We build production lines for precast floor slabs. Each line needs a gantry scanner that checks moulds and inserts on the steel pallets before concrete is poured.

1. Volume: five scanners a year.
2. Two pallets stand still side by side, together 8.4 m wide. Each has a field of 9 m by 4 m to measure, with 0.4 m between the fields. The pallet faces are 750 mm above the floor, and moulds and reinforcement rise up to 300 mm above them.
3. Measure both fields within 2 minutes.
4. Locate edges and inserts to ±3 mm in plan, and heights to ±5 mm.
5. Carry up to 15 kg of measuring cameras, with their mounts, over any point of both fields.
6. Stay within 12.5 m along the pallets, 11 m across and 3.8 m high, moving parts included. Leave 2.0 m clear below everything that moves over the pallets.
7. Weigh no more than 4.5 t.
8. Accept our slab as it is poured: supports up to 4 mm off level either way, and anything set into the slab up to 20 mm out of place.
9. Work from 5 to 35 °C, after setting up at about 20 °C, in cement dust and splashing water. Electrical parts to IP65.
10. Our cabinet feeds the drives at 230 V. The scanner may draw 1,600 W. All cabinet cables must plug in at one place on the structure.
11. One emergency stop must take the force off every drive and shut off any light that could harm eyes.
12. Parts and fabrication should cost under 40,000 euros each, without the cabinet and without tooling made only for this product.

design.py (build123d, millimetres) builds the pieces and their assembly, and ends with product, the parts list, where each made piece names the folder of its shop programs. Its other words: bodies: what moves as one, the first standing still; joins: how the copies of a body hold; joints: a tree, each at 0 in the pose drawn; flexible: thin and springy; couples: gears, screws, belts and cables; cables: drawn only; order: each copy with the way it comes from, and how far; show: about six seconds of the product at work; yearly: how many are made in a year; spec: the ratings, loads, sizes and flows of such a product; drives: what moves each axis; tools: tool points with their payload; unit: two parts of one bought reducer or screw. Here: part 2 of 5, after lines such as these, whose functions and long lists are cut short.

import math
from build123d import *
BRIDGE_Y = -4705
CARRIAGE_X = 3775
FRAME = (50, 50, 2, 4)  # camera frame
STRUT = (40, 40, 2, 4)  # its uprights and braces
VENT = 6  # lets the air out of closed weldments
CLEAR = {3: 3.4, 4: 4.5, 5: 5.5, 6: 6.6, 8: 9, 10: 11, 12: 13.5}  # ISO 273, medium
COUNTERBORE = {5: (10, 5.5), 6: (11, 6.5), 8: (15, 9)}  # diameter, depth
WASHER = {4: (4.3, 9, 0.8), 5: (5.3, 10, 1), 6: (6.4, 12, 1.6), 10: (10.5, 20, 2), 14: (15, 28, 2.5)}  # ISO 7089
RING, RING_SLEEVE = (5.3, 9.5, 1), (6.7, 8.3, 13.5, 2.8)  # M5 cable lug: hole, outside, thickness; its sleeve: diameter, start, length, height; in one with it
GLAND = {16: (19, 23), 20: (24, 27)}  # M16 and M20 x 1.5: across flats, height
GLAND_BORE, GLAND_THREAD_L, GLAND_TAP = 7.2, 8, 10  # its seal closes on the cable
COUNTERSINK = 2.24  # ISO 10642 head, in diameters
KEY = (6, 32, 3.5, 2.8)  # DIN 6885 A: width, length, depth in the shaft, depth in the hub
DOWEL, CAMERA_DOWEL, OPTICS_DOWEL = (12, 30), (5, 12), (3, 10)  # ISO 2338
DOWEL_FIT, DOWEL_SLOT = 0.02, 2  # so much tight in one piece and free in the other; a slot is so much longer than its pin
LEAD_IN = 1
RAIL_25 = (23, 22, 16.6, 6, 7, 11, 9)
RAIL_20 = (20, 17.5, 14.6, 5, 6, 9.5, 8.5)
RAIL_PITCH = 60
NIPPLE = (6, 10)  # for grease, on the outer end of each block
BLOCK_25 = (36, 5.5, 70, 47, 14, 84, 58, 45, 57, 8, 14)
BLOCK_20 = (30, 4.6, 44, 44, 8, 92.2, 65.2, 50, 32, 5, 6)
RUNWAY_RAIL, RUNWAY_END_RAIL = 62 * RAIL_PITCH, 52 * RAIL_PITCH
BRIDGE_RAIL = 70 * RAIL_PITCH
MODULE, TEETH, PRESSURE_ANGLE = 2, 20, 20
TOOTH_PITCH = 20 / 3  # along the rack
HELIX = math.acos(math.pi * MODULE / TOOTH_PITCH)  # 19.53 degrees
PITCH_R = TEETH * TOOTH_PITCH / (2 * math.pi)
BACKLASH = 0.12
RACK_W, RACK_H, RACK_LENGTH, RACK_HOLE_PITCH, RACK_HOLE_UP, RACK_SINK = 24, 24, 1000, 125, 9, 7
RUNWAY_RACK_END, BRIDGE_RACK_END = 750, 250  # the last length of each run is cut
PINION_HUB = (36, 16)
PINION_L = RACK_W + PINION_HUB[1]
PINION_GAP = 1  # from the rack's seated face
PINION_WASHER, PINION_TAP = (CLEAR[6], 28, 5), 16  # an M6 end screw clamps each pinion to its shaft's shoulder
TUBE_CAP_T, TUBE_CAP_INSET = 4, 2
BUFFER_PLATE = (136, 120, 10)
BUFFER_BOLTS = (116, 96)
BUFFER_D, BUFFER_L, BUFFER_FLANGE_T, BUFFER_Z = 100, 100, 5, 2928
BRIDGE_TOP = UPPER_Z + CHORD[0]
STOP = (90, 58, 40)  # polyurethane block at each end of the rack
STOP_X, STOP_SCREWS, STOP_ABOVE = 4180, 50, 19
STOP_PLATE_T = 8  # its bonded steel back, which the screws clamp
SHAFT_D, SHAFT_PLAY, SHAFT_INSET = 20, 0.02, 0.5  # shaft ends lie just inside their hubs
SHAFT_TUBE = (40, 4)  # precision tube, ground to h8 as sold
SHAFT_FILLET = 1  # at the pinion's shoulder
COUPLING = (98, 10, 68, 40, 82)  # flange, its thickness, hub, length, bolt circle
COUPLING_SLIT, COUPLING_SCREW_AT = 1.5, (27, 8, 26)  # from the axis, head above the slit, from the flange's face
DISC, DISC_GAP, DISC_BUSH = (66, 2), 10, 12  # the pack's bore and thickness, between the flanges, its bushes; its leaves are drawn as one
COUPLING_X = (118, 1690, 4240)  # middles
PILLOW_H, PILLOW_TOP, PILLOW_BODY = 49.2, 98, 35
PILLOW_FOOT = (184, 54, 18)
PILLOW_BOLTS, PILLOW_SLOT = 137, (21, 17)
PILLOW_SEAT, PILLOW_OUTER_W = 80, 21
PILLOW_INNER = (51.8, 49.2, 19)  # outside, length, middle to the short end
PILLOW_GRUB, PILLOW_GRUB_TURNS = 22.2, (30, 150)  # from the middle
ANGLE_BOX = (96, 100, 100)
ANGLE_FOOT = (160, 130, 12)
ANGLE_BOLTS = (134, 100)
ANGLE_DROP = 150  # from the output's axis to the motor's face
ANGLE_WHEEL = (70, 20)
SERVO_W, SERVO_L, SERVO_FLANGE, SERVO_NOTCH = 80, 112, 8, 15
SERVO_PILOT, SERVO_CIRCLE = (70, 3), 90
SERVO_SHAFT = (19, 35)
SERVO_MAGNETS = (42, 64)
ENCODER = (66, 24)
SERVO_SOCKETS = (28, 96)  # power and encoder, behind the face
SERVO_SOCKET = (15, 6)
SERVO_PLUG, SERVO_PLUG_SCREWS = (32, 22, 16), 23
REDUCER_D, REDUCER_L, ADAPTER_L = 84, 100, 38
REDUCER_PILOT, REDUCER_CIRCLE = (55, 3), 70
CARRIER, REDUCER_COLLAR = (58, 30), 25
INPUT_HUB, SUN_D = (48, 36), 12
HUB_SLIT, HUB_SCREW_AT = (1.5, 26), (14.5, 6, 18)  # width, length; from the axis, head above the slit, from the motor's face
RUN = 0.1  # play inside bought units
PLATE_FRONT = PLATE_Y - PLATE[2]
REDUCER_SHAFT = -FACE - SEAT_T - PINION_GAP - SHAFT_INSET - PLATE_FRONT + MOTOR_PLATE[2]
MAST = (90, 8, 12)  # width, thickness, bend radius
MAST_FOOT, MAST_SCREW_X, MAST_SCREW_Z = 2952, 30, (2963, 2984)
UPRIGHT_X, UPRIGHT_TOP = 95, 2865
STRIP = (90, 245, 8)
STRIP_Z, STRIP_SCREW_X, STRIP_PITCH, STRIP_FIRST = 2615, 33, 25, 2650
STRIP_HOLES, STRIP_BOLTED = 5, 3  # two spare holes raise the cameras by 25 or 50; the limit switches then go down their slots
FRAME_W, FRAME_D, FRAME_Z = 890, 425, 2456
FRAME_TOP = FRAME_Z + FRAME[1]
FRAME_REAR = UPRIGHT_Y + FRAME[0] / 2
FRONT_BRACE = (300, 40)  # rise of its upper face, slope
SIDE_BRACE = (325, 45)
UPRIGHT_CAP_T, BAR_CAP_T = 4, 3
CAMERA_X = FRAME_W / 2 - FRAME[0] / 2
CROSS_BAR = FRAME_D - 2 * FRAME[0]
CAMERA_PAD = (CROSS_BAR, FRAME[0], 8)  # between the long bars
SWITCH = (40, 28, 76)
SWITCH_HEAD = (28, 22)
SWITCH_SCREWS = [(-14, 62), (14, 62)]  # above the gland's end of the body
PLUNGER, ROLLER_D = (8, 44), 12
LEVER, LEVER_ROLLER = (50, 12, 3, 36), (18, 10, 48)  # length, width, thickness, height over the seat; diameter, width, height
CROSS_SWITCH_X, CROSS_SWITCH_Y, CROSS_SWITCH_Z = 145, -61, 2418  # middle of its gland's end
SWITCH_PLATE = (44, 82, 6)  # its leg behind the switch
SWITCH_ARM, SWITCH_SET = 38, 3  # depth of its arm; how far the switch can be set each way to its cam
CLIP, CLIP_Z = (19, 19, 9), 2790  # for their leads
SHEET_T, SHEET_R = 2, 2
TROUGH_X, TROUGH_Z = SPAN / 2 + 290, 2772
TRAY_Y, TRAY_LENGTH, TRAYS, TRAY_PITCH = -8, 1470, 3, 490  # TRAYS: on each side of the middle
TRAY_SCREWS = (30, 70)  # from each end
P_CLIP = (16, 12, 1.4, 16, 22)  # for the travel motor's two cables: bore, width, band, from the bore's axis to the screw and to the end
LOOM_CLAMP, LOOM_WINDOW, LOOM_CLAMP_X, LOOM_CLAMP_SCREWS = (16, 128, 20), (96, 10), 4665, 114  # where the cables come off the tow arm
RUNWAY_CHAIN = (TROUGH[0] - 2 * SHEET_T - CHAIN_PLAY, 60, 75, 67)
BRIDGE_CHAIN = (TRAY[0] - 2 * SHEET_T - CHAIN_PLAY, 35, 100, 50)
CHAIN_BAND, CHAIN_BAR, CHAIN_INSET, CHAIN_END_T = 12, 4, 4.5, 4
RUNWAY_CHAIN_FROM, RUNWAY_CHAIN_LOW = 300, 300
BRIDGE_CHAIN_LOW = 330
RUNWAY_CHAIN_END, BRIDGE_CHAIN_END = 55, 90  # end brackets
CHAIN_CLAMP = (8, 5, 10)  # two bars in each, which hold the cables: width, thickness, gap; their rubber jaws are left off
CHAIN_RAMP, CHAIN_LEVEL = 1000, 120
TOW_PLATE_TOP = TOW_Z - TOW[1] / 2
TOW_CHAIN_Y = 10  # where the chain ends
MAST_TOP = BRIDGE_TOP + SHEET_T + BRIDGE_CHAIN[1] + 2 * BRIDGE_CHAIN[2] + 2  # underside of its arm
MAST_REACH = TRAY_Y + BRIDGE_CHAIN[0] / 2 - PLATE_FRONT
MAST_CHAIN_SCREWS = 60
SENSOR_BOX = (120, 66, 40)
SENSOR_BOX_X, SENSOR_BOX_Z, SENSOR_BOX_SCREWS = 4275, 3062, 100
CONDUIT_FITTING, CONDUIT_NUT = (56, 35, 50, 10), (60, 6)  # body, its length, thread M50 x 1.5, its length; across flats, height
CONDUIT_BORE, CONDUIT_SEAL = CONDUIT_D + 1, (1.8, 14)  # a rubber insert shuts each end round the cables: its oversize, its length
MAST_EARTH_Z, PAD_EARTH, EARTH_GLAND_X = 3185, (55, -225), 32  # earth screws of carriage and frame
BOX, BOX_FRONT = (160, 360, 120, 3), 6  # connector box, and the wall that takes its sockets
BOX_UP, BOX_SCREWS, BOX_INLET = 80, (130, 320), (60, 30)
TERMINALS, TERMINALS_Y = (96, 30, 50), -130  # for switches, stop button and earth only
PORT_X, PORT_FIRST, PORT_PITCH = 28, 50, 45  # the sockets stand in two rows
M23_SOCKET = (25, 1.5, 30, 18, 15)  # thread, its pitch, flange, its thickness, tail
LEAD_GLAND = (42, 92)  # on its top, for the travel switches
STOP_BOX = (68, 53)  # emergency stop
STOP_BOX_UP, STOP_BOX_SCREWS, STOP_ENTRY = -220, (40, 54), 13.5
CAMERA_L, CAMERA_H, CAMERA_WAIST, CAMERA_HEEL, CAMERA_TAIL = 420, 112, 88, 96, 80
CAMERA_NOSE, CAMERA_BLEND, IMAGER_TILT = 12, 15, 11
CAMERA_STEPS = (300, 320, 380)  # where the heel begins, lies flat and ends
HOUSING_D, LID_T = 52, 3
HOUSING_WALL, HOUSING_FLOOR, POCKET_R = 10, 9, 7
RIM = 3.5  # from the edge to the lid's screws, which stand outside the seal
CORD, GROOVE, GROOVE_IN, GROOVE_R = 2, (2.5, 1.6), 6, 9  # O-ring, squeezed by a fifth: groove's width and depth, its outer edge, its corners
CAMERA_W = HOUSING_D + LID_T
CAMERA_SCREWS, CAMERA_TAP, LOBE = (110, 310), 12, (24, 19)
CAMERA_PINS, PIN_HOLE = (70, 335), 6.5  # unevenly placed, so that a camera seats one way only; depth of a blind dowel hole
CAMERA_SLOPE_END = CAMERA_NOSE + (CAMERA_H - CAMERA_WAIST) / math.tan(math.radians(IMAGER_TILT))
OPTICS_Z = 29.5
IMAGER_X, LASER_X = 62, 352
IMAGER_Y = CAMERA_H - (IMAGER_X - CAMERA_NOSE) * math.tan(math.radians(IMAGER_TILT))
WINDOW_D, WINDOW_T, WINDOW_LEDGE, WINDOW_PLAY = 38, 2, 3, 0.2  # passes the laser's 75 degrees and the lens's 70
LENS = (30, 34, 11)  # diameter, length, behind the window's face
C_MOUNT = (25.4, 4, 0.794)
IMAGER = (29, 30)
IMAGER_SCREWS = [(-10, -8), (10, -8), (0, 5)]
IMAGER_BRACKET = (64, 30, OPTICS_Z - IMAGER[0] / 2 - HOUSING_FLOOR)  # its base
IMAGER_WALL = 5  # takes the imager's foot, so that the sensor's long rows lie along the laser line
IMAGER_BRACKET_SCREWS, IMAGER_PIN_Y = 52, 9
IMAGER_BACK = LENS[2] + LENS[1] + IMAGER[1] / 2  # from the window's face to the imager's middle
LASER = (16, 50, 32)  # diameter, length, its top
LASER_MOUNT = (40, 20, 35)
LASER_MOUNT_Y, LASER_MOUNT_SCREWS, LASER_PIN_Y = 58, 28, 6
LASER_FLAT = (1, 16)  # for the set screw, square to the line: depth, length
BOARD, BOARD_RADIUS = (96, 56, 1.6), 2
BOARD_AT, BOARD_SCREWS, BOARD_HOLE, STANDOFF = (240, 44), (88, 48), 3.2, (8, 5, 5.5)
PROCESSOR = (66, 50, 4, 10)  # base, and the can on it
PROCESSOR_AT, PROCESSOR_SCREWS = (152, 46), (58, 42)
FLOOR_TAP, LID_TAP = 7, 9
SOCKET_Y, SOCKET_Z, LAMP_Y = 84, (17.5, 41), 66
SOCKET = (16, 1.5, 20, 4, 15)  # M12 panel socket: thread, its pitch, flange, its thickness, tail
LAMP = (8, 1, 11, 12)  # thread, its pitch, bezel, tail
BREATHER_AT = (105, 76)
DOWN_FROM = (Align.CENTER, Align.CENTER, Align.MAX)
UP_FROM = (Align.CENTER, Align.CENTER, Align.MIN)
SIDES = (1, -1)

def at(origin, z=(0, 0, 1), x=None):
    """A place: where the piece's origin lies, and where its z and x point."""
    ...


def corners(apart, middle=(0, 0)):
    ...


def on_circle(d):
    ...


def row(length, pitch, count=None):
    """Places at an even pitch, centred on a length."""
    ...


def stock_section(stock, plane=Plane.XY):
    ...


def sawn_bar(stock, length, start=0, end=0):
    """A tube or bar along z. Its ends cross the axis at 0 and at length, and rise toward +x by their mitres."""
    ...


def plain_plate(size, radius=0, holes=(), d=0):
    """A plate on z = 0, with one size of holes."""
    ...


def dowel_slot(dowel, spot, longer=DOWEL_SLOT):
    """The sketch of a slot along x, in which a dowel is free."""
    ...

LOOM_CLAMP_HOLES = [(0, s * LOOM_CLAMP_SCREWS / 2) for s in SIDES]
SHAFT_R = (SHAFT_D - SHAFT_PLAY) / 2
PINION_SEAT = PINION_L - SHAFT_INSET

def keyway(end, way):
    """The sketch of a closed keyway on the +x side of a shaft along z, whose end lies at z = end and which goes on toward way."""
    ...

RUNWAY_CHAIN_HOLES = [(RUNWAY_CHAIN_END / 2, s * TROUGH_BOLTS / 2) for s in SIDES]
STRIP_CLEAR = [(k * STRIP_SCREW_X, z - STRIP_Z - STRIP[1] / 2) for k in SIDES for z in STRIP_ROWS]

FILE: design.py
def bent_angle(width, leg, flange, t, r):
    """A leg on z = 0 that runs along x to its outer corner at x = leg, and a flange that rises there to z = flange."""
    with BuildPart() as sheet:
        with BuildSketch(Plane.XZ) as section:
            Polygon((0, 0), (leg, 0), (leg, flange), (leg - t, flange), (leg - t, t), (0, t), align=None)
            fillet(section.vertices().sort_by_distance((leg, 0, 0))[0], r + t)
            fillet(section.vertices().sort_by_distance((leg - t, t, 0))[0], r)
        extrude(amount=width / 2, both=True)
    return sheet.part


MAST_ANGLE = (MAST[0], MAST_TOP + MAST[1] - MAST_FOOT, MAST_REACH + MAST[1], MAST[1], MAST[2])
MAST_LEG_HOLES = [(z - MAST_FOOT, s * MAST_SCREW_X) for s in SIDES for z in MAST_SCREW_Z]
MAST_ARM_HOLES = [(0, TRAY_Y - PLATE_FRONT + MAST[1] + s * MAST_CHAIN_SCREWS / 2) for s in SIDES]
MAST_EARTH = (MAST_EARTH_Z - MAST_FOOT, 0)
SWITCH_REACH = CROSS_SWITCH_Y - FRAME_REAR  # from the rear bar to the switch's middle
SWITCH_DROP = (STRIP_HOLES - STRIP_BOLTED) * STRIP_PITCH


def make_mast():
    with BuildPart() as mast:
        add(bent_angle(*MAST_ANGLE))
        with Locations(*[(x, y, MAST[1]) for x, y in MAST_LEG_HOLES]):
            Hole(CLEAR[6] / 2, MAST[1])
        with Locations((*MAST_EARTH, MAST[1])):
            Hole(5 / 2, MAST[1])  # M5
        with Locations(*[at((MAST_ANGLE[1], y, z), (1, 0, 0)) for y, z in MAST_ARM_HOLES]):
            Hole(6 / 2, MAST[1])  # M6
    return mast.part


def make_switch_plate():
    """Its origin lies under the switch's."""
    w, h, t = SWITCH_PLATE
    with BuildPart() as plate:
        with BuildSketch() as outline:
            Polygon((-w / 2, 0), (w / 2, 0), (w / 2, h), (-SWITCH_REACH, h), (-SWITCH_REACH, h - SWITCH_ARM), (-w / 2, h - SWITCH_ARM), align=None)
            fillet(outline.vertices().filter_by_position(Axis.X, -w / 2, w / 2), 4)
            with Locations(*[(x, y - SWITCH_DROP / 2) for x, y in SWITCH_SCREWS]):
                SlotCenterToCenter(SWITCH_DROP + 2 * SWITCH_SET, CLEAR[4], rotation=90, mode=Mode.SUBTRACT)
        extrude(amount=t)
    return plate.part


def brace_cut(brace):
    """A brace from a level bar up to an upright: the rise and reach of its axis, its length and its mitres."""
    rise, slope = brace[0] - STRUT[0] / 2 / math.cos(math.radians(brace[1])), brace[1]
    return rise, rise / math.tan(math.radians(slope)), (rise / math.sin(math.radians(slope)), slope - 90, slope)


LONG_BAR = FRAME_W - 2 * BAR_CAP_T
CROSS_BAR_X = (UPRIGHT_X, CAMERA_X - FRAME[0])
LONG_BAR_VENTS = [LONG_BAR / 2 + s * x for s in SIDES for x in CROSS_BAR_X] + [LONG_BAR / 2]  # into the cross bars, and to the air
UPRIGHT_H = UPRIGHT_TOP - UPRIGHT_CAP_T - FRAME_TOP


def make_upright_strip():
    return plain_plate(STRIP, 4, STRIP_CLEAR, CLEAR[6])


def make_upright():
    return sawn_bar(STRUT, UPRIGHT_H)


def make_upright_cap():
    return plain_plate((STRUT[0] - TUBE_CAP_INSET, STRUT[1] - TUBE_CAP_INSET, UPRIGHT_CAP_T), 3, [(0, 0)], VENT)


def make_long_bar():
    with BuildPart() as bar:
        extrude(stock_section(FRAME), amount=LONG_BAR)
        with Locations(*[at((FRAME[0] / 2, 0, z), (1, 0, 0)) for z in LONG_BAR_VENTS]):
            Hole(VENT / 2, 2 * FRAME[2])
    return bar.part


def make_bar_cap():
    return plain_plate((FRAME[0] - TUBE_CAP_INSET, FRAME[1] - TUBE_CAP_INSET, BAR_CAP_T), 3)


def make_cross_bar():
    return sawn_bar(FRAME, CROSS_BAR)


def make_front_brace():
    return sawn_bar(STRUT, *brace_cut(FRONT_BRACE)[2])


def make_side_brace():
    return sawn_bar(STRUT, *brace_cut(SIDE_BRACE)[2])


CAMERA_PAD_HOLES = [(x - CAMERA_L / 2, 0) for x in CAMERA_SCREWS]
CAMERA_PAD_PINS = [(x - CAMERA_L / 2, 0) for x in CAMERA_PINS]  # a hole and a slot


def make_camera_pad():
    with BuildPart() as pad:
        add(plain_plate(CAMERA_PAD, 1, CAMERA_PAD_HOLES, CLEAR[6]))
        with Locations((*CAMERA_PAD_PINS[0], CAMERA_PAD[2])):
            Hole((CAMERA_DOWEL[0] + DOWEL_FIT) / 2)
        extrude(dowel_slot(CAMERA_DOWEL, CAMERA_PAD_PINS[1]), amount=CAMERA_PAD[2], mode=Mode.SUBTRACT)
    return pad.part


# ================================================================ camera
CAMERA_OUTLINE = [(0, 0), (CAMERA_L, 0), (CAMERA_L, CAMERA_TAIL), (CAMERA_STEPS[2], CAMERA_HEEL), (CAMERA_STEPS[1], CAMERA_HEEL), (CAMERA_STEPS[0], CAMERA_WAIST), (CAMERA_SLOPE_END, CAMERA_WAIST), (CAMERA_NOSE, CAMERA_H), (0, CAMERA_H)]
IMAGER_SLOPE = math.tan(math.radians(IMAGER_TILT))
LID_HOLES = [(x, RIM) for x in (20, 80, 150, 210, 270, 340, 400)] + [(x, CAMERA_WAIST - RIM) for x in (150, 220, 290)] + [(RIM, 45), (CAMERA_L - RIM, 45), (CAMERA_STEPS[2], CAMERA_HEEL - RIM)]
LID_HOLES += [(x, CAMERA_H - (x - CAMERA_NOSE) * IMAGER_SLOPE - RIM) for x in (CAMERA_NOSE, 90)]
IMAGER_AXIS = Vector(math.sin(math.radians(IMAGER_TILT)), math.cos(math.radians(IMAGER_TILT)), 0)  # the way it looks
IMAGER_EYE = at((IMAGER_X, IMAGER_Y, OPTICS_Z), IMAGER_AXIS, Vector(0, 0, 1).cross(IMAGER_AXIS))
LASER_EYE = at((LASER_X, CAMERA_HEEL, OPTICS_Z), (0, 1, 0), (0, 0, 1))
IMAGER_SEAT = Pos(Vector(IMAGER_X, IMAGER_Y, HOUSING_FLOOR) - IMAGER_AXIS * IMAGER_BACK) * Rot(0, 0, -IMAGER_TILT)
IMAGER_FLOOR_TAPS = [tuple((IMAGER_SEAT * Pos(s * IMAGER_BRACKET_SCREWS / 2, 0)).position)[:2] for s in SIDES]
LASER_FLOOR_TAPS = [(LASER_X + s * LASER_MOUNT_SCREWS / 2, LASER_MOUNT_Y) for s in SIDES]
IMAGER_WALL_BACK = IMAGER[0] / 2 + IMAGER_WALL
IMAGER_WALL_HOLES = [(IMAGER_WALL_BACK, y, OPTICS_Z - HOUSING_FLOOR + x) for x, y in IMAGER_SCREWS]
# bracket and mount each stand on two dowels, with a hole and a slot
IMAGER_PINS = [(s * IMAGER_BRACKET_SCREWS / 2, IMAGER_PIN_Y) for s in SIDES]
LASER_PINS = [(s * LASER_MOUNT_SCREWS / 2, LASER_PIN_Y) for s in SIDES]
FLOOR_PINS = [tuple((IMAGER_SEAT * Pos(x, y)).position)[:2] for x, y in IMAGER_PINS] + [(LASER_X + x, LASER_MOUNT_Y + y) for x, y in LASER_PINS]
FLOOR_TAPS = IMAGER_FLOOR_TAPS + corners(PROCESSOR_SCREWS, PROCESSOR_AT) + corners(BOARD_SCREWS, BOARD_AT) + LASER_FLOOR_TAPS


def camera_outline():
    with BuildSketch() as outline:
        Polygon(*CAMERA_OUTLINE, align=None)
        fillet([corner for corner in outline.vertices() if abs(corner.Y - CAMERA_WAIST) < 0.01], CAMERA_BLEND)
    return outline.sketch


def camera_pocket(plane=Plane.XY):
    """The room inside, with a lobe of metal left for each mounting screw."""
    wall, lean = HOUSING_WALL, HOUSING_WALL * IMAGER_SLOPE
    lobes = [(x + side * reach, y) for x in CAMERA_SCREWS for side, reach, y in ((-1, LOBE[0], wall), (-1, LOBE[0] / 2, LOBE[1]), (1, LOBE[0] / 2, LOBE[1]), (1, LOBE[0], wall))]
    with BuildSketch(plane) as pocket:
        Polygon((wall, wall), *lobes, (CAMERA_L - wall, wall), (CAMERA_L - wall, CAMERA_TAIL - wall + 2), (CAMERA_STEPS[2] - 2, CAMERA_HEEL - wall), (CAMERA_STEPS[1] + 2, CAMERA_HEEL - wall),
                (CAMERA_STEPS[0] + 2, CAMERA_WAIST - wall), (CAMERA_SLOPE_END - lean, CAMERA_WAIST - wall), (wall, CAMERA_H - wall), align=None)
        fillet(pocket.vertices(), POCKET_R)
    return pocket.sketch


def seal_line(inset=0, plane=Plane.XY):
    """What the outer edge of the O-ring's groove encloses, or a line further in."""
    with BuildSketch(plane) as sealed:
        Polygon(*CAMERA_OUTLINE[:-2], (0, CAMERA_H + CAMERA_NOSE * IMAGER_SLOPE), align=None)
        offset(amount=-GROOVE_IN, kind=Kind.INTERSECTION)
        fillet(sealed.vertices(), GROOVE_R)
        if inset:
            offset(amount=-inset)
    return sealed.sketch


def make_camera_housing():
    groove = seal_line(0, Plane.XY.offset(HOUSING_D)) - seal_line(GROOVE[0], Plane.XY.offset(HOUSING_D))
    with BuildPart() as housing:
        extrude(camera_outline(), amount=HOUSING_D, dir=(0, 0, 1))
        extrude(camera_pocket(Plane.XY.offset(HOUSING_FLOOR)), amount=HOUSING_D, dir=(0, 0, 1), mode=Mode.SUBTRACT)
        extrude(groove, amount=GROOVE[1], dir=(0, 0, -1), mode=Mode.SUBTRACT)
        with Locations(*[(x, y, HOUSING_D) for x, y in LID_HOLES]):
            Hole(3 / 2, LID_TAP)  # M3
        with Locations(*[(x, y, HOUSING_FLOOR) for x, y in FLOOR_TAPS]):
            Hole(3 / 2, FLOOR_TAP)  # M3
        with Locations(*[(x, y, HOUSING_FLOOR) for x, y in FLOOR_PINS]):
            Hole((OPTICS_DOWEL[0] - DOWEL_FIT) / 2, PIN_HOLE)
        with Locations(*[at((x, 0, CAMERA_W / 2), (0, -1, 0)) for x in CAMERA_PINS]):
            Hole((CAMERA_DOWEL[0] - DOWEL_FIT) / 2, PIN_HOLE)
        with Locations((*BREATHER_AT, HOUSING_FLOOR)):
            Hole(6 / 2, HOUSING_FLOOR)  # M6
        with Locations(*[at((x, 0, CAMERA_W / 2), (0, -1, 0)) for x in CAMERA_SCREWS]):
            Hole(6 / 2, CAMERA_TAP)  # M6
        with Locations(*[at((0, SOCKET_Y, z), (-1, 0, 0)) for z in SOCKET_Z]):
            Hole(SOCKET[0] / 2, HOUSING_WALL)  # M16 x 1.5, for the M12 sockets
        with Locations(at((0, LAMP_Y, OPTICS_Z), (-1, 0, 0))):
            Hole(LAMP[0] / 2, HOUSING_WALL)
        with Locations(IMAGER_EYE, LASER_EYE):
            CounterBoreHole(WINDOW_D / 2 - WINDOW_LEDGE, WINDOW_D / 2, WINDOW_T, HOUSING_WALL + 1)
    return housing.part


def make_camera_lid():
    with BuildPart() as lid:
        with BuildSketch():
            add(camera_outline())
            with Locations(*LID_HOLES):
                Circle(CLEAR[3] / 2, mode=Mode.SUBTRACT)
        extrude(amount=LID_T)
    return lid.part


def make_imager_bracket():
    _, deep, base = IMAGER_BRACKET
    with BuildPart() as bracket:
        Box(*IMAGER_BRACKET, align=UP_FROM)
        with Locations((IMAGER_WALL_BACK, 0, base)):
            Box(IMAGER_WALL, deep, IMAGER[0], align=(Align.MAX, Align.CENTER, Align.MIN))
        with Locations(*[(s * IMAGER_BRACKET_SCREWS / 2, 0, base) for s in SIDES]):
            Hole(CLEAR[3] / 2)
        with Locations((*IMAGER_PINS[0], base)):
            Hole((OPTICS_DOWEL[0] + DOWEL_FIT) / 2)
        extrude(dowel_slot(OPTICS_DOWEL, IMAGER_PINS[1]), amount=base, mode=Mode.SUBTRACT)
        with Locations(*[at(hole, (1, 0, 0)) for hole in IMAGER_WALL_HOLES]):
            CounterSinkHole(CLEAR[3] / 2, 3 * COUNTERSINK / 2, IMAGER_WALL, 90)
    return bracket.part


def make_laser_mount():
    with BuildPart() as mount:
        Box(*LASER_MOUNT, align=UP_FROM)
        with Locations(at((0, LASER_MOUNT[1] / 2, OPTICS_Z - HOUSING_FLOOR), (0, 1, 0))):
            Hole(LASER[0] / 2)  # H7
        with Locations(*[(s * LASER_MOUNT_SCREWS / 2, 0, LASER_MOUNT[2]) for s in SIDES]):
            Hole(CLEAR[3] / 2)
        with Locations((0, 0, LASER_MOUNT[2])):
            Hole(4 / 2, LASER[0] / 2)  # M4, for the set screw
        with Locations(at((*LASER_PINS[0], 0), (0, 0, -1))):
            Hole((OPTICS_DOWEL[0] + DOWEL_FIT) / 2, PIN_HOLE)
        extrude(dowel_slot(OPTICS_DOWEL, LASER_PINS[1]), amount=PIN_HOLE, mode=Mode.SUBTRACT)
    return mount.part


def make_camera_board():
    return plain_plate(BOARD, BOARD_RADIUS, corners(BOARD_SCREWS), BOARD_HOLE)


# ================================================================ bought: guides and gearing
def rail_section(rail, play=0):
    w, waist, h = rail[0] / 2 + play, rail[2] / 2 + play, rail[1]
    half = [(w, -play), (w, 0.45 * h), (waist, 0.58 * h), (waist, 0.68 * h), (w, 0.8 * h), (w, 0.95 * h + play), (w - 0.05 * h, h + play)]
    with BuildSketch(Plane.YZ) as section:
        Polygon(*half, *[(-y, z) for y, z in reversed(half)], align=None)
    return section.sketch


def profile_rail(rail, length):
    with BuildPart() as bar:
        extrude(rail_section(rail), amount=length)
        with Locations(*[(x, 0, rail[1]) for x in row(length, RAIL_PITCH)]):
            CounterBoreHole(rail[4] / 2, rail[5] / 2, rail[6], rail[1])
    return bar.part


def guide_block(rail, block):
    height, gap, width, waist, flange, length, steel, along, across, thread, deep = block
    with BuildPart() as slider:
        with Locations((0, 0, height)):
            Box(steel, waist, height - gap, align=DOWN_FROM)
            Box(steel, width, flange, align=DOWN_FROM)
        chamfer(slider.edges().filter_by(Axis.X).group_by(Axis.Z)[-1], 0.6)
        with Locations((0, 0, gap)):
            Box(length, waist - 1.5, height - gap - 1.5, align=UP_FROM)  # end caps with their seals
        with Locations(at((length / 2, 0, height - NIPPLE[0]), (1, 0, 0))):
            Cylinder(NIPPLE[0] / 2, NIPPLE[1], align=UP_FROM)
        extrude(rail_section(rail, 0.15), amount=length, both=True, mode=Mode.SUBTRACT)
        with Locations(*[(x, y, height) for x, y in corners((along, across))]):
            Hole(thread / 2, deep)
    return slider.part


def make_runway_rail():
    return profile_rail(RAIL_25, RUNWAY_RAIL)


def make_runway_end_rail():
    return profile_rail(RAIL_25, RUNWAY_END_RAIL)


def make_bridge_rail():
    return profile_rail(RAIL_20, BRIDGE_RAIL)


def make_runway_block():
    return guide_block(RAIL_25, BLOCK_25)


def make_bridge_block():
    return guide_block(RAIL_20, BLOCK_20)


FLANK = math.tan(math.radians(PRESSURE_ANGLE)) / math.cos(HELIX)  # slope of a flank across the axis


def make_rack(length=RACK_LENGTH):
    """Along x from 0, teeth up, seated on y = 0. At half its width a gap lies at x = 0."""
    half, root, joint = (TOOTH_PITCH / 2 - BACKLASH) / 2, RACK_H - 2.25 * MODULE, 0.05
    foot, tip = half + 1.25 * MODULE * FLANK, half - MODULE * FLANK
    teeth = [(x + dx, z) for x in ((k + 0.5) * TOOTH_PITCH for k in range(int(length / TOOTH_PITCH + 0.01))) for dx, z in ((-foot, root), (-tip, RACK_H), (tip, RACK_H), (foot, root))]
    with BuildPart() as rack:
        with BuildSketch(Plane((-RACK_W / 2 * math.tan(HELIX), 0, 0), x_dir=(1, 0, 0), z_dir=(0, -1, 0))):
            Polygon((joint, 0), (length - joint, 0), (length - joint, root), *reversed(teeth), (joint, root), align=None)
        extrude(amount=RACK_W / math.cos(HELIX), dir=(math.sin(HELIX), math.cos(HELIX), 0))
        with Locations(*[at((x, RACK_W, RACK_HOLE_UP), (0, 1, 0)) for x in row(length, RACK_HOLE_PITCH)]):
            CounterBoreHole(7 / 2, COUNTERBORE[6][0] / 2, RACK_SINK, RACK_W)
    return rack.part


def make_runway_end_rack():
    return make_rack(RUNWAY_RACK_END)


def make_bridge_end_rack():
    return make_rack(BRIDGE_RACK_END)


def keyed_bore():
    with BuildSketch() as bore:
        Circle(SHAFT_D / 2)
        Rectangle(SHAFT_D / 2 + KEY[3], KEY[0], align=(Align.MIN, Align.CENTER))
    return bore.sketch


def make_pinion():
    """Teeth from z = 0, then the hub. A tooth stands over the keyway where it meets the rack's middle."""
    pressure = math.atan(FLANK)
    base, root, tip = PITCH_R * math.cos(pressure), PITCH_R - 1.25 * MODULE, PITCH_R + MODULE
    twist = math.tan(HELIX) / PITCH_R

    def flank(k, side, r):
        roll = math.acos(min(base / r, 1))
        half = math.pi / 2 / TEETH + math.tan(pressure) - pressure - math.tan(roll) + roll
        turn = 2 * math.pi * k / TEETH + side * half + twist * (RACK_W / 2 - PINION_GAP)
        return r * math.cos(turn), r * math.sin(turn)

    with BuildSketch() as teeth:
        with BuildLine():
            for k in range(TEETH):
                for side in SIDES:
                    ThreePointArc(flank(k, side, base), flank(k, side, PITCH_R), flank(k, side, tip))
                Line(flank(k, -1, tip), flank(k, 1, tip))
                Polyline(flank(k, 1, base), flank(k, 1, root), flank(k + 1, -1, root), flank(k + 1, -1, base))
        make_face()
    with BuildPart() as pinion:
        add(Solid.extrude_linear_with_rotation(teeth.face(), (0, 0, 0), (0, 0, RACK_W), -math.degrees(twist * RACK_W)))
        with Locations((0, 0, RACK_W)):
            Cylinder(PINION_HUB[0] / 2, PINION_HUB[1], align=UP_FROM)
        with Locations((0, 0, PINION_L)):
            CounterSinkHole(SHAFT_D / 2, SHAFT_D / 2 + SHAFT_FILLET, counter_sink_angle=90)
        extrude(keyed_bore(), amount=PINION_L, mode=Mode.SUBTRACT)
    return pinion.part


COUPLING_TAPS = [(x, y) for x, y in on_circle(COUPLING[4]) if x * y > 0]
COUPLING_SCREW = at((-COUPLING_SCREW_AT[0], -COUPLING_SCREW_AT[1], COUPLING_SCREW_AT[2]), (0, -1, 0))


def clamp_hub(bore):
    """The flange's face lies on z = 0. The pack is screwed to two of its holes; the other two pass the screws of the opposite half."""
    flange, thick, hub, length, _ = COUPLING
    with BuildPart() as half:
        Cylinder(flange / 2, thick, align=UP_FROM)
        Cylinder(hub / 2, length, align=UP_FROM)
        chamfer(half.edges().filter_by(GeomType.CIRCLE).group_by(SortBy.RADIUS)[-1], 0.8)
        with Locations((0, 0, length)):
            CounterSinkHole(bore / 2, bore / 2 + LEAD_IN, counter_sink_angle=90)
        with Locations((0, 0, thick)):
            Box(hub, COUPLING_SLIT, length, align=(Align.MAX, Align.CENTER, Align.MIN), mode=Mode.SUBTRACT)
            Box(hub, hub + 1, COUPLING_SLIT, align=(Align.MAX, Align.CENTER, Align.MIN), mode=Mode.SUBTRACT)
            with Locations(*COUPLING_TAPS):
                Hole(6 / 2, thick)  # M6
            with Locations(*[(x, -y) for x, y in COUPLING_TAPS]):
                Hole(DISC_BUSH / 2, thick)
        with Locations(COUPLING_SCREW):
            Cylinder(COUNTERBORE[8][0] / 2, hub, align=UP_FROM, mode=Mode.SUBTRACT)
            Cylinder(CLEAR[8] / 2, COUPLING_SCREW_AT[1], align=DOWN_FROM, mode=Mode.SUBTRACT)
            Cylinder(8 / 2, hub, align=DOWN_FROM, mode=Mode.SUBTRACT)  # M8
    return half.part


def make_coupling_half():
    with BuildPart() as half:
        add(clamp_hub(SHAFT_D))
        extrude(keyed_bore(), amount=COUPLING[3], mode=Mode.SUBTRACT)
    return half.part


def make_clamp_half():
    return clamp_hub(SHAFT_TUBE[0])


def make_coupling_disc():
    """Its middle lies on z = 0; two bushes stand toward each flange."""
    with BuildPart() as pack:
        Cylinder(COUPLING[0] / 2, DISC[1])
        Hole(DISC[0] / 2)
        with Locations(*[at((x, s * y, 0), (0, 0, s)) for s in SIDES for x, y in COUPLING_TAPS]):
            Cylinder(DISC_BUSH / 2, DISC_GAP / 2, align=UP_FROM)
            Hole(6.1 / 2)
    return pack.part


def make_key():
    with BuildPart() as key:
        with BuildSketch():
            SlotOverall(KEY[1], KEY[0])
        extrude(amount=KEY[0])
        chamfer(key.edges().group_by(Axis.Z)[0] + key.edges().group_by(Axis.Z)[-1], 0.3)
    return key.part


def make_pillow_housing():
    """The shaft lies along z, the foot toward -y."""
    hub = PILLOW_TOP - PILLOW_H
    sole = Plane((0, -PILLOW_H, 0), x_dir=(1, 0, 0), z_dir=(0, 1, 0))
    with BuildPart() as housing:
        with BuildSketch(sole):
            RectangleRounded(PILLOW_FOOT[0], PILLOW_FOOT[1], 11)
            with GridLocations(PILLOW_BOLTS, 1, 2, 1):
                SlotOverall(*PILLOW_SLOT, mode=Mode.SUBTRACT)
        extrude(amount=PILLOW_FOOT[2])
        with BuildSketch():
            Circle(hub)
            Polygon((-hub - 3, 1 - PILLOW_H), (hub + 3, 1 - PILLOW_H), (hub, 0), (-hub, 0), align=None)
        extrude(amount=PILLOW_BODY / 2, both=True)
        with Locations(at((0, 0, 0), (0, 1, 0))):
            Cylinder(3, hub + 7, align=UP_FROM)  # grease nipple
        Cylinder(PILLOW_SEAT / 2, PILLOW_OUTER_W, mode=Mode.SUBTRACT)
        Cylinder(PILLOW_SEAT / 2 - 2, PILLOW_FOOT[1], mode=Mode.SUBTRACT)  # the insert's spherical seat
    return housing.part

def make_pillow_outer_ring():
    with BuildPart() as ring:
        Cylinder(PILLOW_SEAT / 2, PILLOW_OUTER_W)
        Hole(PILLOW_INNER[0] / 2 + 0.05)
    return ring.part


GRUB_SEATS = [Rot(0, 0, turn) * at((PILLOW_INNER[0] / 2, 0, PILLOW_GRUB), (1, 0, 0)) for turn in PILLOW_GRUB_TURNS]


def make_pillow_inner_ring():
    with BuildPart() as ring:
        with Locations((0, 0, -PILLOW_INNER[2])):
            Cylinder(PILLOW_INNER[0] / 2, PILLOW_INNER[1], align=UP_FROM)
        Hole(SHAFT_TUBE[0] / 2)
        chamfer(ring.edges().filter_by(GeomType.CIRCLE), LEAD_IN)
        with Locations(*GRUB_SEATS):
            Hole(8 / 2, PILLOW_INNER[0] / 2)  # M8
    return ring.part


# ================================================================ bought: motors and reducers (mounting face on z = 0, shaft toward +z)
MAGNETS_Z = -SERVO_L / 2


def make_servo_stator():
    with BuildPart() as stator:
        with BuildSketch():
            RectangleRounded(SERVO_W, SERVO_W, 4)
        extrude(amount=-SERVO_L)
        with BuildSketch(Plane.XY.offset(-SERVO_FLANGE)):
            with Locations(*corners((SERVO_W, SERVO_W))):
                RectangleRounded(2 * SERVO_NOTCH, 2 * SERVO_NOTCH, 7)
        extrude(amount=-SERVO_L, mode=Mode.SUBTRACT)
        Cylinder(SERVO_PILOT[0] / 2 - 0.015, SERVO_PILOT[1], align=UP_FROM)
        with Locations(*[at((0, SERVO_W / 2, -z), (0, 1, 0), (1, 0, 0)) for z in SERVO_SOCKETS]):
            Box(SERVO_SOCKET[0], SERVO_SOCKET[0], SERVO_SOCKET[1], align=UP_FROM)
            with GridLocations(SERVO_PLUG_SCREWS, 1, 2, 1):
                Cylinder(3 / 2, 6, align=DOWN_FROM, mode=Mode.SUBTRACT)  # M3
        with Locations(*on_circle(SERVO_CIRCLE)):
            Hole(CLEAR[6] / 2, SERVO_FLANGE)
        Hole(SHAFT_D / 2 + RUN / 2)
        with Locations((0, 0, MAGNETS_Z)):
            Cylinder(SERVO_MAGNETS[0] / 2 + 0.5, SERVO_MAGNETS[1] + 2 * RUN, mode=Mode.SUBTRACT)
    return stator.part


def make_servo_rotor():
    with BuildPart() as rotor:
        Cylinder(SERVO_SHAFT[0] / 2, SERVO_SHAFT[1], align=UP_FROM)
        chamfer(rotor.edges().group_by(Axis.Z)[-1], 0.8)
        Cylinder(SHAFT_D / 2, SERVO_L + ENCODER[1] / 2, align=DOWN_FROM)
        with Locations((0, 0, MAGNETS_Z)):
            Cylinder(SERVO_MAGNETS[0] / 2, SERVO_MAGNETS[1])
    return rotor.part


def make_servo_encoder():
    with BuildPart() as cap:
        with Locations((0, 0, -SERVO_L)):
            Cylinder(ENCODER[0] / 2, ENCODER[1], align=DOWN_FROM)
            fillet(cap.edges().group_by(Axis.Z)[0], 4)
            Hole(SHAFT_D / 2 + 1, ENCODER[1] / 2 + 1)
    return cap.part


def make_servo_plug():
    """A keyed hood that is screwed down over its socket."""
    with BuildPart() as plug:
        Box(SERVO_PLUG[0], SERVO_PLUG[1], SERVO_PLUG[2], align=UP_FROM)
        fillet(plug.edges().filter_by(Axis.Z), 4)
        Box(SERVO_SOCKET[0] + RUN, SERVO_SOCKET[0] + RUN, SERVO_SOCKET[1], align=UP_FROM, mode=Mode.SUBTRACT)
        with GridLocations(SERVO_PLUG_SCREWS, 1, 2, 1):
            Hole(CLEAR[3] / 2)
    return plug.part


HUB_SCREW = at((HUB_SCREW_AT[0], -HUB_SCREW_AT[1], HUB_SCREW_AT[2]), (0, -1, 0))


def motor_adapter(face):
    """A reducer's square end; the motor bolts to it from below, at z = face."""
    with BuildPart() as adapter:
        with BuildSketch(Plane.XY.offset(face)):
            RectangleRounded(SERVO_W, SERVO_W, 4)
        extrude(amount=ADAPTER_L)
        with Locations(at((0, 0, face), (0, 0, -1))):
            CounterBoreHole(INPUT_HUB[0] / 2 + RUN, SERVO_PILOT[0] / 2, SERVO_PILOT[1] + 1)
            with Locations(*on_circle(SERVO_CIRCLE)):
                Hole(6 / 2, 14)  # M6
        with Locations(Pos(0, 0, face) * HUB_SCREW):
            Cylinder(COUNTERBORE[5][0] / 2, SERVO_W, align=UP_FROM, mode=Mode.SUBTRACT)  # the key reaches the clamp here
    return adapter.part


HUB_FROM = SERVO_PILOT[1] + 2  # the input's clamp hub, from the motor's face
HUB_TO = HUB_FROM + INPUT_HUB[1]
CARRIER_Z = -REDUCER_L / 4


def reducer_input(reach):
    """Clamp hub and sun, from the motor's face."""
    with BuildPart() as hub:
        with Locations((0, 0, HUB_FROM)):
            Cylinder(INPUT_HUB[0] / 2, INPUT_HUB[1], align=UP_FROM)
            Cylinder(SUN_D / 2, reach - HUB_FROM, align=UP_FROM)
            Box(INPUT_HUB[0], *HUB_SLIT, align=(Align.MIN, Align.CENTER, Align.MIN), mode=Mode.SUBTRACT)
        Cylinder(SERVO_SHAFT[0] / 2, SERVO_SHAFT[1] + 1, align=UP_FROM, mode=Mode.SUBTRACT)
        with Locations(HUB_SCREW):
            Cylinder(COUNTERBORE[5][0] / 2, INPUT_HUB[0], align=UP_FROM, mode=Mode.SUBTRACT)
            Cylinder(CLEAR[5] / 2, HUB_SCREW_AT[1], align=DOWN_FROM, mode=Mode.SUBTRACT)
            Cylinder(5 / 2, INPUT_HUB[0], align=DOWN_FROM, mode=Mode.SUBTRACT)  # M5
    return hub.part


def make_cross_reducer_case():
    with BuildPart() as case:
        Cylinder(REDUCER_D / 2, REDUCER_L - ADAPTER_L, align=DOWN_FROM)
        chamfer(case.edges().filter_by(GeomType.CIRCLE), 1)
        add(motor_adapter(-REDUCER_L))
        Cylinder(REDUCER_PILOT[0] / 2 - 0.015, REDUCER_PILOT[1], align=UP_FROM)
        with Locations(*on_circle(REDUCER_CIRCLE)):
            Cylinder(6 / 2, 14, align=DOWN_FROM, mode=Mode.SUBTRACT)  # M6
        Hole(REDUCER_COLLAR / 2 + RUN / 2)
        with Locations((0, 0, CARRIER_Z)):
            Cylinder(CARRIER[0] / 2 + RUN, CARRIER[1] + 2 * RUN, mode=Mode.SUBTRACT)
        with Locations((0, 0, -REDUCER_L)):
            Cylinder(INPUT_HUB[0] / 2 + RUN, HUB_TO + RUN, align=UP_FROM, mode=Mode.SUBTRACT)
    return case.part


def make_cross_reducer_output():
    with BuildPart() as output:
        with Locations((0, 0, REDUCER_SHAFT)):
            Cylinder(SHAFT_R, REDUCER_SHAFT - CARRIER_Z, align=DOWN_FROM)
            chamfer(output.edges().group_by(Axis.Z)[-1], LEAD_IN)
            Hole(6 / 2, PINION_TAP)  # M6
        with Locations((0, 0, CARRIER_Z)):
            Cylinder(REDUCER_COLLAR / 2, REDUCER_SHAFT - PINION_SEAT - CARRIER_Z, align=UP_FROM)
            Cylinder(CARRIER[0] / 2, CARRIER[1])
            Cylinder(SUN_D / 2 + RUN, CARRIER[1], align=DOWN_FROM, mode=Mode.SUBTRACT)
        extrude(keyway(REDUCER_SHAFT, -1), amount=KEY[0], mode=Mode.SUBTRACT)
    return output.part


def make_cross_reducer_input():
    return reducer_input(REDUCER_L + CARRIER_Z - 1)


def make_travel_reducer_case():
    """The outputs lie along x, the foot toward -y, the motor below."""
    across = at((0, 0, 0), (1, 0, 0))
    with BuildPart() as case:
        Box(*ANGLE_BOX)
        chamfer(case.edges().filter_by(Axis.X), 8)
        with BuildSketch(Plane((0, -ANGLE_BOX[1] / 2, 0), x_dir=(1, 0, 0), z_dir=(0, 1, 0))):
            RectangleRounded(ANGLE_FOOT[0], ANGLE_FOOT[1], 8)
            with Locations(*corners(ANGLE_BOLTS)):
                Circle(CLEAR[8] / 2, mode=Mode.SUBTRACT)
        extrude(amount=ANGLE_FOOT[2])
        Cylinder(REDUCER_D / 2, ANGLE_DROP - ADAPTER_L, align=DOWN_FROM)
        add(motor_adapter(-ANGLE_DROP), rotation=(0, 0, -90))
        with Locations(across):
            Cylinder(ANGLE_WHEEL[0] / 2 - 3, ANGLE_BOX[0] + 16)  # bearing covers
            Hole(SHAFT_D / 2 + RUN / 2)
            Cylinder(ANGLE_WHEEL[0] / 2 + 1, ANGLE_WHEEL[1] + 2 * RUN, mode=Mode.SUBTRACT)
        with Locations((0, 0, -ANGLE_DROP)):
            Cylinder(INPUT_HUB[0] / 2 + RUN, HUB_TO + RUN, align=UP_FROM, mode=Mode.SUBTRACT)
            Cylinder(SUN_D / 2 + RUN / 2, ANGLE_DROP, align=UP_FROM, mode=Mode.SUBTRACT)
    return case.part


def make_travel_reducer_output():
    end = COUPLING_X[0] - DISC_GAP / 2 - SHAFT_INSET
    with BuildPart() as output:
        Cylinder(SHAFT_R, 2 * end)
        chamfer(output.edges().filter_by(GeomType.CIRCLE), 1)
        Cylinder(ANGLE_WHEEL[0] / 2, ANGLE_WHEEL[1])
        for side in SIDES:
            extrude(keyway(side * end, -side), amount=KEY[0], mode=Mode.SUBTRACT)
    return output.part


def make_travel_reducer_input():
    return reducer_input(ANGLE_DROP - ANGLE_WHEEL[0] / 2 - 0.5)


# ================================================================ bought: buffers, chains, switches, boxes
def make_buffer_flange():
    return plain_plate((*BUFFER_PLATE[:2], BUFFER_FLANGE_T), 5, corners(BUFFER_BOLTS), CLEAR[8])


def make_buffer():
    with BuildPart() as pad:
        Cylinder(BUFFER_D / 2, BUFFER_L, align=UP_FROM)
        fillet(pad.edges().group_by(Axis.Z)[-1], 10)
    return pad.part


def make_cross_stop_back():
    with BuildPart() as back:
        with Locations((0, STOP_ABOVE - STOP[1] / 2)):
            Box(STOP[0], STOP[1], STOP_PLATE_T, align=UP_FROM)
        with GridLocations(STOP_SCREWS, 1, 2, 1):
            Hole(CLEAR[6] / 2)
    return back.part


def make_cross_stop():
    with BuildPart() as block:
        with Locations((0, STOP_ABOVE - STOP[1] / 2, STOP_PLATE_T)):
            Box(STOP[0], STOP[1], STOP[2] - STOP_PLATE_T, align=UP_FROM)
        chamfer(block.edges().group_by(Axis.Z)[-1], 2)
        with GridLocations(STOP_SCREWS, 1, 2, 1):
            Hole(COUNTERBORE[6][0] / 2)
    return block.part


def chain_lines(chain, low, end, end_z):
    """Corners of a chain's middle line (along, up): from the fixed end round the bend and down onto the glide bars, and from the moving end down to meet it."""
    h, r = chain[1:3]
    top, glide, foot = h / 2 + 2 * r + 2, 1.5 * h, end + CHAIN_LEVEL + CHAIN_RAMP
    fixed = [(0, h / 2), (low + r, h / 2), (low + r, top), (low - CHAIN_LEVEL, top), (low - CHAIN_LEVEL - CHAIN_RAMP, glide), (foot + CHAIN_LEVEL, glide)]
    return fixed, [(end, end_z), (end + CHAIN_LEVEL, end_z), (foot, glide), fixed[-1]]


RUNWAY_LINE, RUNWAY_TAIL = chain_lines(RUNWAY_CHAIN, RUNWAY_CHAIN_LOW, BRIDGE_Y + TOW_CHAIN_Y - RUNWAY_CHAIN_FROM, TOW_PLATE_TOP + RUNWAY_CHAIN[1] / 2 - TROUGH_Z - SHEET_T)
BRIDGE_LINE, BRIDGE_TAIL = chain_lines(BRIDGE_CHAIN, BRIDGE_CHAIN_LOW, -CARRIAGE_X - BRIDGE_CHAIN_END / 2, MAST_TOP - BRIDGE_CHAIN[1] / 2 - BRIDGE_TOP - SHEET_T)
BRIDGE_CHAIN_HOLES = [(x, TRAY_Y) for x in TRAY_SCREWS]
MAST_CHAIN_HOLES = [(BRIDGE_CHAIN_END / 2, s * MAST_CHAIN_SCREWS / 2) for s in SIDES]


def energy_chain(chain, line, bracket, holes, screw=6, hung=False):
    """A run of links from an end bracket: two side bands and the bars between them; the links are drawn as one."""
    w, h, r, pitch = chain
    with BuildLine() as middle:
        FilletPolyline(*line, radius=r)
    path = middle.wire()
    spots = [(bracket + s) / path.length for s in row(path.length - bracket, pitch, int((path.length - bracket) / pitch))]
    pins = [Location(path @ u, math.degrees(math.atan2((path % u).Y, (path % u).X))) for u in spots]
    with BuildSketch(Plane.XZ.offset(-w / 2)) as band:
        trace(path, h)
    with BuildSketch(Plane.XZ) as bars:
        with Locations(*[pin * Pos(0, (-1) ** k * (h / 2 - CHAIN_INSET - CHAIN_BAR / 2)) for k, pin in enumerate(pins)]):
            Rectangle(pitch / 2, CHAIN_BAR)
    with BuildSketch(Plane.XZ.offset(-w / 2)) as joints:
        with Locations(*pins):
            Circle(h / 2 - CHAIN_INSET - CHAIN_BAR - 1)
    side = Solid.extrude(Face(band.sketch.face().outer_wire(), joints.sketch.wires()), (0, -CHAIN_BAND, 0))
    rungs = [Solid.extrude(Pos(0, w / 2 - CHAIN_BAND, 0) * bar, (0, 2 * CHAIN_BAND - w, 0)) for bar in bars.sketch.faces()]
    x, z = line[0]
    with BuildPart() as plate:
        Box(bracket, w - 2 * CHAIN_BAND, CHAIN_END_T, align=(Align.MIN, Align.CENTER, Align.MIN))
        with Locations(*[at((u, v, 0), (0, 0, -1)) for u, v in holes]):
            CounterSinkHole(CLEAR[screw] / 2, screw * COUNTERSINK / 2, counter_sink_angle=90) if hung else Hole(CLEAR[screw] / 2)
    wide, thick, gap = CHAIN_CLAMP
    rungs += [Pos(x + bracket - wide / 2, 0, z + s * (gap + thick) / 2) * Box(wide, w - 2 * CHAIN_BAND, thick) for s in SIDES]
    return side.fuse(Pos(0, CHAIN_BAND - w, 0) * side, *rungs, Pos(x, 0, z + h / 2 - CHAIN_END_T if hung else z - h / 2) * plate.part, glue=True)


def make_runway_chain():
    return energy_chain(RUNWAY_CHAIN, RUNWAY_LINE, RUNWAY_CHAIN_END, RUNWAY_CHAIN_HOLES)


def make_runway_chain_tail():
    return energy_chain(RUNWAY_CHAIN, RUNWAY_TAIL, RUNWAY_CHAIN_END, RUNWAY_CHAIN_HOLES)


def make_bridge_chain():
    return energy_chain(BRIDGE_CHAIN, BRIDGE_LINE, BRIDGE_CHAIN_END, BRIDGE_CHAIN_HOLES, screw=4)


def make_bridge_chain_tail():
    return energy_chain(BRIDGE_CHAIN, BRIDGE_TAIL, BRIDGE_CHAIN_END, MAST_CHAIN_HOLES, hung=True)


SWITCH_ENTRY = at((0, 0, SWITCH[1] / 2), (0, -1, 0), (1, 0, 0))


def switch_body():
    """Seated on z = 0, its head toward +y, its gland at y = 0."""
    w, deep, long = SWITCH
    with BuildPart() as body:
        Box(w, long, deep, align=(Align.CENTER, Align.MIN, Align.MIN))
        fillet(body.edges().filter_by(Axis.Y), 2)
        with Locations((0, long, deep / 2)):
            Box(SWITCH_HEAD[0], SWITCH_HEAD[1], deep - 2, align=(Align.CENTER, Align.MIN, Align.CENTER))
        with Locations(*[(x, y, deep) for x, y in SWITCH_SCREWS]):
            Hole(CLEAR[4] / 2)
        with Locations(SWITCH_ENTRY):
            Hole(16 / 2, GLAND_TAP)  # M16 x 1.5
    return body.part


def make_cross_switch():
    with BuildPart() as switch:
        add(switch_body())
        with Locations(at((0, SWITCH[2] + SWITCH_HEAD[1], SWITCH[1] / 2), (0, 1, 0))):
            Cylinder(PLUNGER[0] / 2, PLUNGER[1], align=UP_FROM)
        with Locations(at((0, SWITCH[2] + SWITCH_HEAD[1] + PLUNGER[1] + 2, SWITCH[1] / 2), (1, 0, 0))):
            Cylinder(ROLLER_D / 2, 5)
    return switch.part


def make_travel_switch():
    """Its lever is set to point back along the body."""
    long, wide, thick, high = LEVER
    pivot = SWITCH[2] + SWITCH_HEAD[1] / 2
    with BuildPart() as switch:
        add(switch_body())
        with Locations((0, pivot, high)):
            Cylinder(4, high - SWITCH[1] / 2, align=DOWN_FROM)
        with BuildSketch(Plane.XY.offset(high)), Locations((0, pivot - long / 2)):
            SlotCenterToCenter(long, wide, rotation=90)
        extrude(amount=thick)
        with Locations((0, pivot - long, LEVER_ROLLER[2])):
            Cylinder(3, LEVER_ROLLER[2] - high, align=DOWN_FROM)
            Cylinder(LEVER_ROLLER[0] / 2, LEVER_ROLLER[1], align=UP_FROM)
    return switch.part


def make_gland(thread):
    flats, long = GLAND[thread]
    with BuildPart() as gland:
        Cylinder(flats / 2 - 0.25, long, align=UP_FROM)
        fillet(gland.edges().group_by(Axis.Z)[-1], 4)
        extrude(key_socket(flats, 0), amount=5.5)
        Cylinder(thread / 2, GLAND_THREAD_L, align=DOWN_FROM)
        Hole(GLAND_BORE / 2)
    return gland.part


def make_conduit_fitting():
    d, long, thread, stub = CONDUIT_FITTING
    with BuildPart() as fitting:
        Cylinder(d / 2, long, align=UP_FROM)
        fillet(fitting.edges().group_by(Axis.Z)[-1], 3)
        Cylinder(thread / 2, stub, align=DOWN_FROM)
        Hole(CONDUIT_BORE / 2)
    return fitting.part


def make_conduit_nut():
    with BuildPart() as nut:
        extrude(key_socket(CONDUIT_NUT[0], 0), amount=CONDUIT_NUT[1])
        Hole(CONDUIT_FITTING[2] / 2)
    return nut.part


def make_conduit_seal():
    with BuildPart() as insert:
        with BuildSketch():
            Circle((CONDUIT_BORE + CONDUIT_SEAL[0]) / 2)
            for spot, (d, _) in zip(PACK, LOOM.values()):
                with Locations(spot):
                    Circle(d / 2, mode=Mode.SUBTRACT)
        extrude(amount=CONDUIT_SEAL[1])
    return insert.part


def make_p_clip():
    """Its screw stands on the origin; the cables run along y, toward -x of it."""
    bore, wide, band, screw, end = P_CLIP
    with BuildPart() as clip:
        with BuildSketch(Plane.XZ):
            with Locations((-screw, 0)):
                Rectangle(end, 2 * band, align=(Align.MIN, Align.MIN))
            with Locations((-screw, band + bore / 2)):
                Circle(bore / 2 + band)
                Circle(bore / 2, mode=Mode.SUBTRACT)
        extrude(amount=wide / 2, both=True)
        Hole(WASHER[5][0] / 2)
    return clip.part


def make_loom_clamp():
    """The cables run along x; its two bars and their rubber jaws are drawn as one."""
    with BuildPart() as clamp:
        add(plain_plate(LOOM_CLAMP, 2, LOOM_CLAMP_HOLES, CLEAR[4]))
        with Locations((0, LOOM_MIDDLE, LOOM_Z - BRIDGE_TOP)):
            Box(LOOM_CLAMP[0], *LOOM_WINDOW, mode=Mode.SUBTRACT)
    return clamp.part


def make_lead_clip():
    """The lead runs along x."""
    w, h, high = CLIP
    with BuildPart() as clip:
        Box(w, h, 2, align=UP_FROM)
        Box(w / 2, high, high, align=UP_FROM)
        with Locations(at((0, 0, (high + 1) / 2), (1, 0, 0))):
            Hole(2.6)
    return clip.part


def make_earth_ring():
    """The wire leaves along x."""
    (hole, outside, t), (sleeve, start, long, high) = RING, RING_SLEEVE
    with BuildPart() as ring:
        with BuildSketch():
            Circle(outside / 2)
            Rectangle(start + 1, outside / 2, align=(Align.MIN, Align.CENTER))
            Circle(hole / 2, mode=Mode.SUBTRACT)
        extrude(amount=t)
        with Locations(at((start, 0, high), (1, 0, 0))):
            Cylinder(sleeve / 2, long, align=UP_FROM)
    return ring.part


SENSOR_GLANDS = [at((s * SENSOR_BOX[0] / 2, k * SENSOR_BOX[1] / 4, SENSOR_BOX[2] / 2), (s, 0, 0)) for s, k in ((-1, -1), (1, -1), (1, 1))]  # trunk, right and left switch
BOX_GLANDS = [at((x, -BOX[1] / 2, STOP_ENTRY), (0, -1, 0), (1, 0, 0)) for x in (0, EARTH_GLAND_X)]  # stop button and earth
BOX_GLANDS += [at((s * LEAD_GLAND[0], BOX[1] / 2, LEAD_GLAND[1]), (0, 1, 0)) for s in SIDES]  # front and rear switch
# Each motor, encoder and camera cable runs unbroken to a socket of its own, which takes its screen all round; the last socket serves the terminals
PORT_ROWS = {"Motor socket": ("travel motor", "cross motor"), "Signal socket": ("travel encoder", "cross encoder"), "Ethernet socket": ("left Ethernet", "right Ethernet"), "Supply socket": ("left camera", "right camera")}
PORTS = {name: (kind, at((s * PORT_X, PORT_FIRST - k * PORT_PITCH, BOX[2]))) for k, (kind, pair) in enumerate(PORT_ROWS.items()) for s, name in zip(SIDES, pair)}
PORTS["terminals"] = ("Signal socket", at((0, TERMINALS_Y, BOX[2])))
SOCKETS = {"Motor socket": M23_SOCKET, "Signal socket": M23_SOCKET, "Ethernet socket": SOCKET, "Supply socket": SOCKET}
STOP_GLAND = at((0, STOP_BOX[0] / 2, STOP_ENTRY), (0, 1, 0), (1, 0, 0))


def make_sensor_box():
    w, h, deep = SENSOR_BOX
    with BuildPart() as box:
        with BuildSketch():
            RectangleRounded(w, h, 5)
        extrude(amount=deep)
        chamfer(box.edges().group_by(Axis.Z)[-1], 1.5)
        with Locations((0, 0, deep)), GridLocations(w / 4, 1, 3, 1):
            Cylinder(9, 4, align=UP_FROM)  # capped ports
        with Locations(*[(s * SENSOR_BOX_SCREWS / 2, 0, deep) for s in SIDES]):
            CounterBoreHole(CLEAR[5] / 2, COUNTERBORE[5][0] / 2, deep - 5)
        with Locations(*SENSOR_GLANDS):
            Hole(16 / 2, GLAND_TAP)  # M16 x 1.5
    return box.part


def make_connector_box():
    """Seated on z = 0, with the conduit's inlet on top and the sockets for the cabinet's cables in its front; its lid is drawn in one with it."""
    w, h, deep, wall = BOX
    with BuildPart() as box:
        with BuildSketch():
            RectangleRounded(w, h, 8)
        extrude(amount=deep)
        with Locations((0, 0, wall)):
            Box(BOX_SCREWS[0] - 25, h - 2 * GLAND_TAP, deep - wall - BOX_FRONT, align=UP_FROM, mode=Mode.SUBTRACT)
        with Locations((0, TERMINALS_Y, wall)):
            Box(*TERMINALS, align=UP_FROM)
        for kind, port in PORTS.values():
            with Locations(port):
                Hole(SOCKETS[kind][0] / 2, BOX_FRONT)
        with Locations(*[(x, y, deep) for x, y in corners(BOX_SCREWS)]):
            CounterBoreHole(CLEAR[6] / 2, 7, deep - 6)
        with Locations(at((0, h / 2, deep / 2), (0, 1, 0))):
            Cylinder(BOX_INLET[0] / 2, BOX_INLET[1], align=UP_FROM)
            Cylinder(CONDUIT_BORE / 2, 2 * BOX_INLET[1], mode=Mode.SUBTRACT)
        with Locations(*BOX_GLANDS):
            Hole(16 / 2, GLAND_TAP)  # M16 x 1.5
    return box.part


def make_stop_station():
    side, deep = STOP_BOX
    with BuildPart() as box:
        with BuildSketch():
            RectangleRounded(side, side, 5)
        extrude(amount=deep)
        with Locations((0, 0, deep)):
            Cylinder(15, 11, align=UP_FROM)
            with Locations(*corners(STOP_BOX_SCREWS)):
                CounterBoreHole(CLEAR[4] / 2, 4, deep - 4)
        with Locations(STOP_GLAND):
            Hole(20 / 2, GLAND_TAP)  # M20 x 1.5
    return box.part


def make_stop_button():
    with BuildPart() as head:
        Cylinder(10, 9, align=UP_FROM)
        with Locations((0, 0, 9)):
            Cylinder(20, 19, align=UP_FROM)
        fillet(head.edges().group_by(Axis.Z)[-1], 8)
    return head.part


def make_cable_tie(size):
    with BuildPart() as tie:
        with BuildSketch():
            RectangleRounded(size[0] + 2.4, size[1] + 2.4, 1.5)
            with Locations((size[0] / 2 + 3, 0)):
                Rectangle(5, 6)  # its head
            RectangleRounded(*size, 0.3, mode=Mode.SUBTRACT)
        extrude(amount=2.4, both=True)
    return tie.part


# ================================================================ bought: optics and electronics of the camera
def make_window():
    with BuildPart() as glass:
        Cylinder((WINDOW_D - WINDOW_PLAY) / 2, WINDOW_T, align=DOWN_FROM)
    return glass.part


def make_camera_seal():
    """An O-ring as it lies on the floor of its groove, before the lid squeezes it."""
    path = seal_line(GROOVE[0] / 2).face().outer_wire()
    with BuildPart() as ring:
        with BuildSketch(Plane(path @ 0, z_dir=path % 0)):
            Circle(CORD / 2)
        sweep(path=path)
    return ring.part


def make_imager():
    """Its lens face on z = 0, its foot toward -x; the sensor's rows of 2048 lie along y."""
    side, long = IMAGER
    with BuildPart() as cube:
        Box(side, side, long, align=DOWN_FROM)
        chamfer(cube.edges().filter_by(Axis.Z), 1)
        Hole(C_MOUNT[0] / 2, C_MOUNT[1] + 2)  # C-mount
        with Locations(*[at((-side / 2, x, y - long / 2), (-1, 0, 0)) for x, y in IMAGER_SCREWS]):
            Hole(3 / 2, 5)  # M3
    return cube.part


def make_lens():
    with BuildPart() as lens:
        Cylinder(LENS[0] / 2, LENS[1], align=UP_FROM)
        with Locations((0, 0, LENS[1])):
            Hole(LENS[0] / 2 - 2.5, 2)
        with Locations((0, 0, LENS[1] / 3), (0, 0, 2 * LENS[1] / 3)):
            Torus(LENS[0] / 2, 0.6, mode=Mode.SUBTRACT)  # between the focus and iris rings
        Cylinder(C_MOUNT[0] / 2, C_MOUNT[1], align=DOWN_FROM)  # C-mount
    return lens.part


def make_laser():
    with BuildPart() as module:
        Cylinder(LASER[0] / 2 - 0.015, LASER[1], align=UP_FROM)
        chamfer(module.edges().filter_by(GeomType.CIRCLE), 0.5)
        with Locations((0, 0, LASER[1])):
            Hole(4, 2)  # line optics
        with Locations((LASER[0] / 2, 0, LASER_MOUNT_Y - LASER[2])):
            Box(2 * LASER_FLAT[0], LASER[0], LASER_FLAT[1], mode=Mode.SUBTRACT)
    return module.part


def make_processor():
    w, h, base, can = PROCESSOR
    with BuildPart() as module:
        add(plain_plate((w, h, base), 2, corners(PROCESSOR_SCREWS), CLEAR[3]))
        Box(w - 16, h - 4, base + can, align=UP_FROM)
    return module.part


def make_standoff():
    long, stud, flats = STANDOFF
    with BuildPart() as post:
        with BuildSketch():
            RegularPolygon(flats / 2, 6, major_radius=False)
        extrude(amount=long)
        Cylinder(3 / 2, stud, align=DOWN_FROM)
        with Locations((0, 0, long)):
            Hole(3 / 2, long - 2)
    return post.part
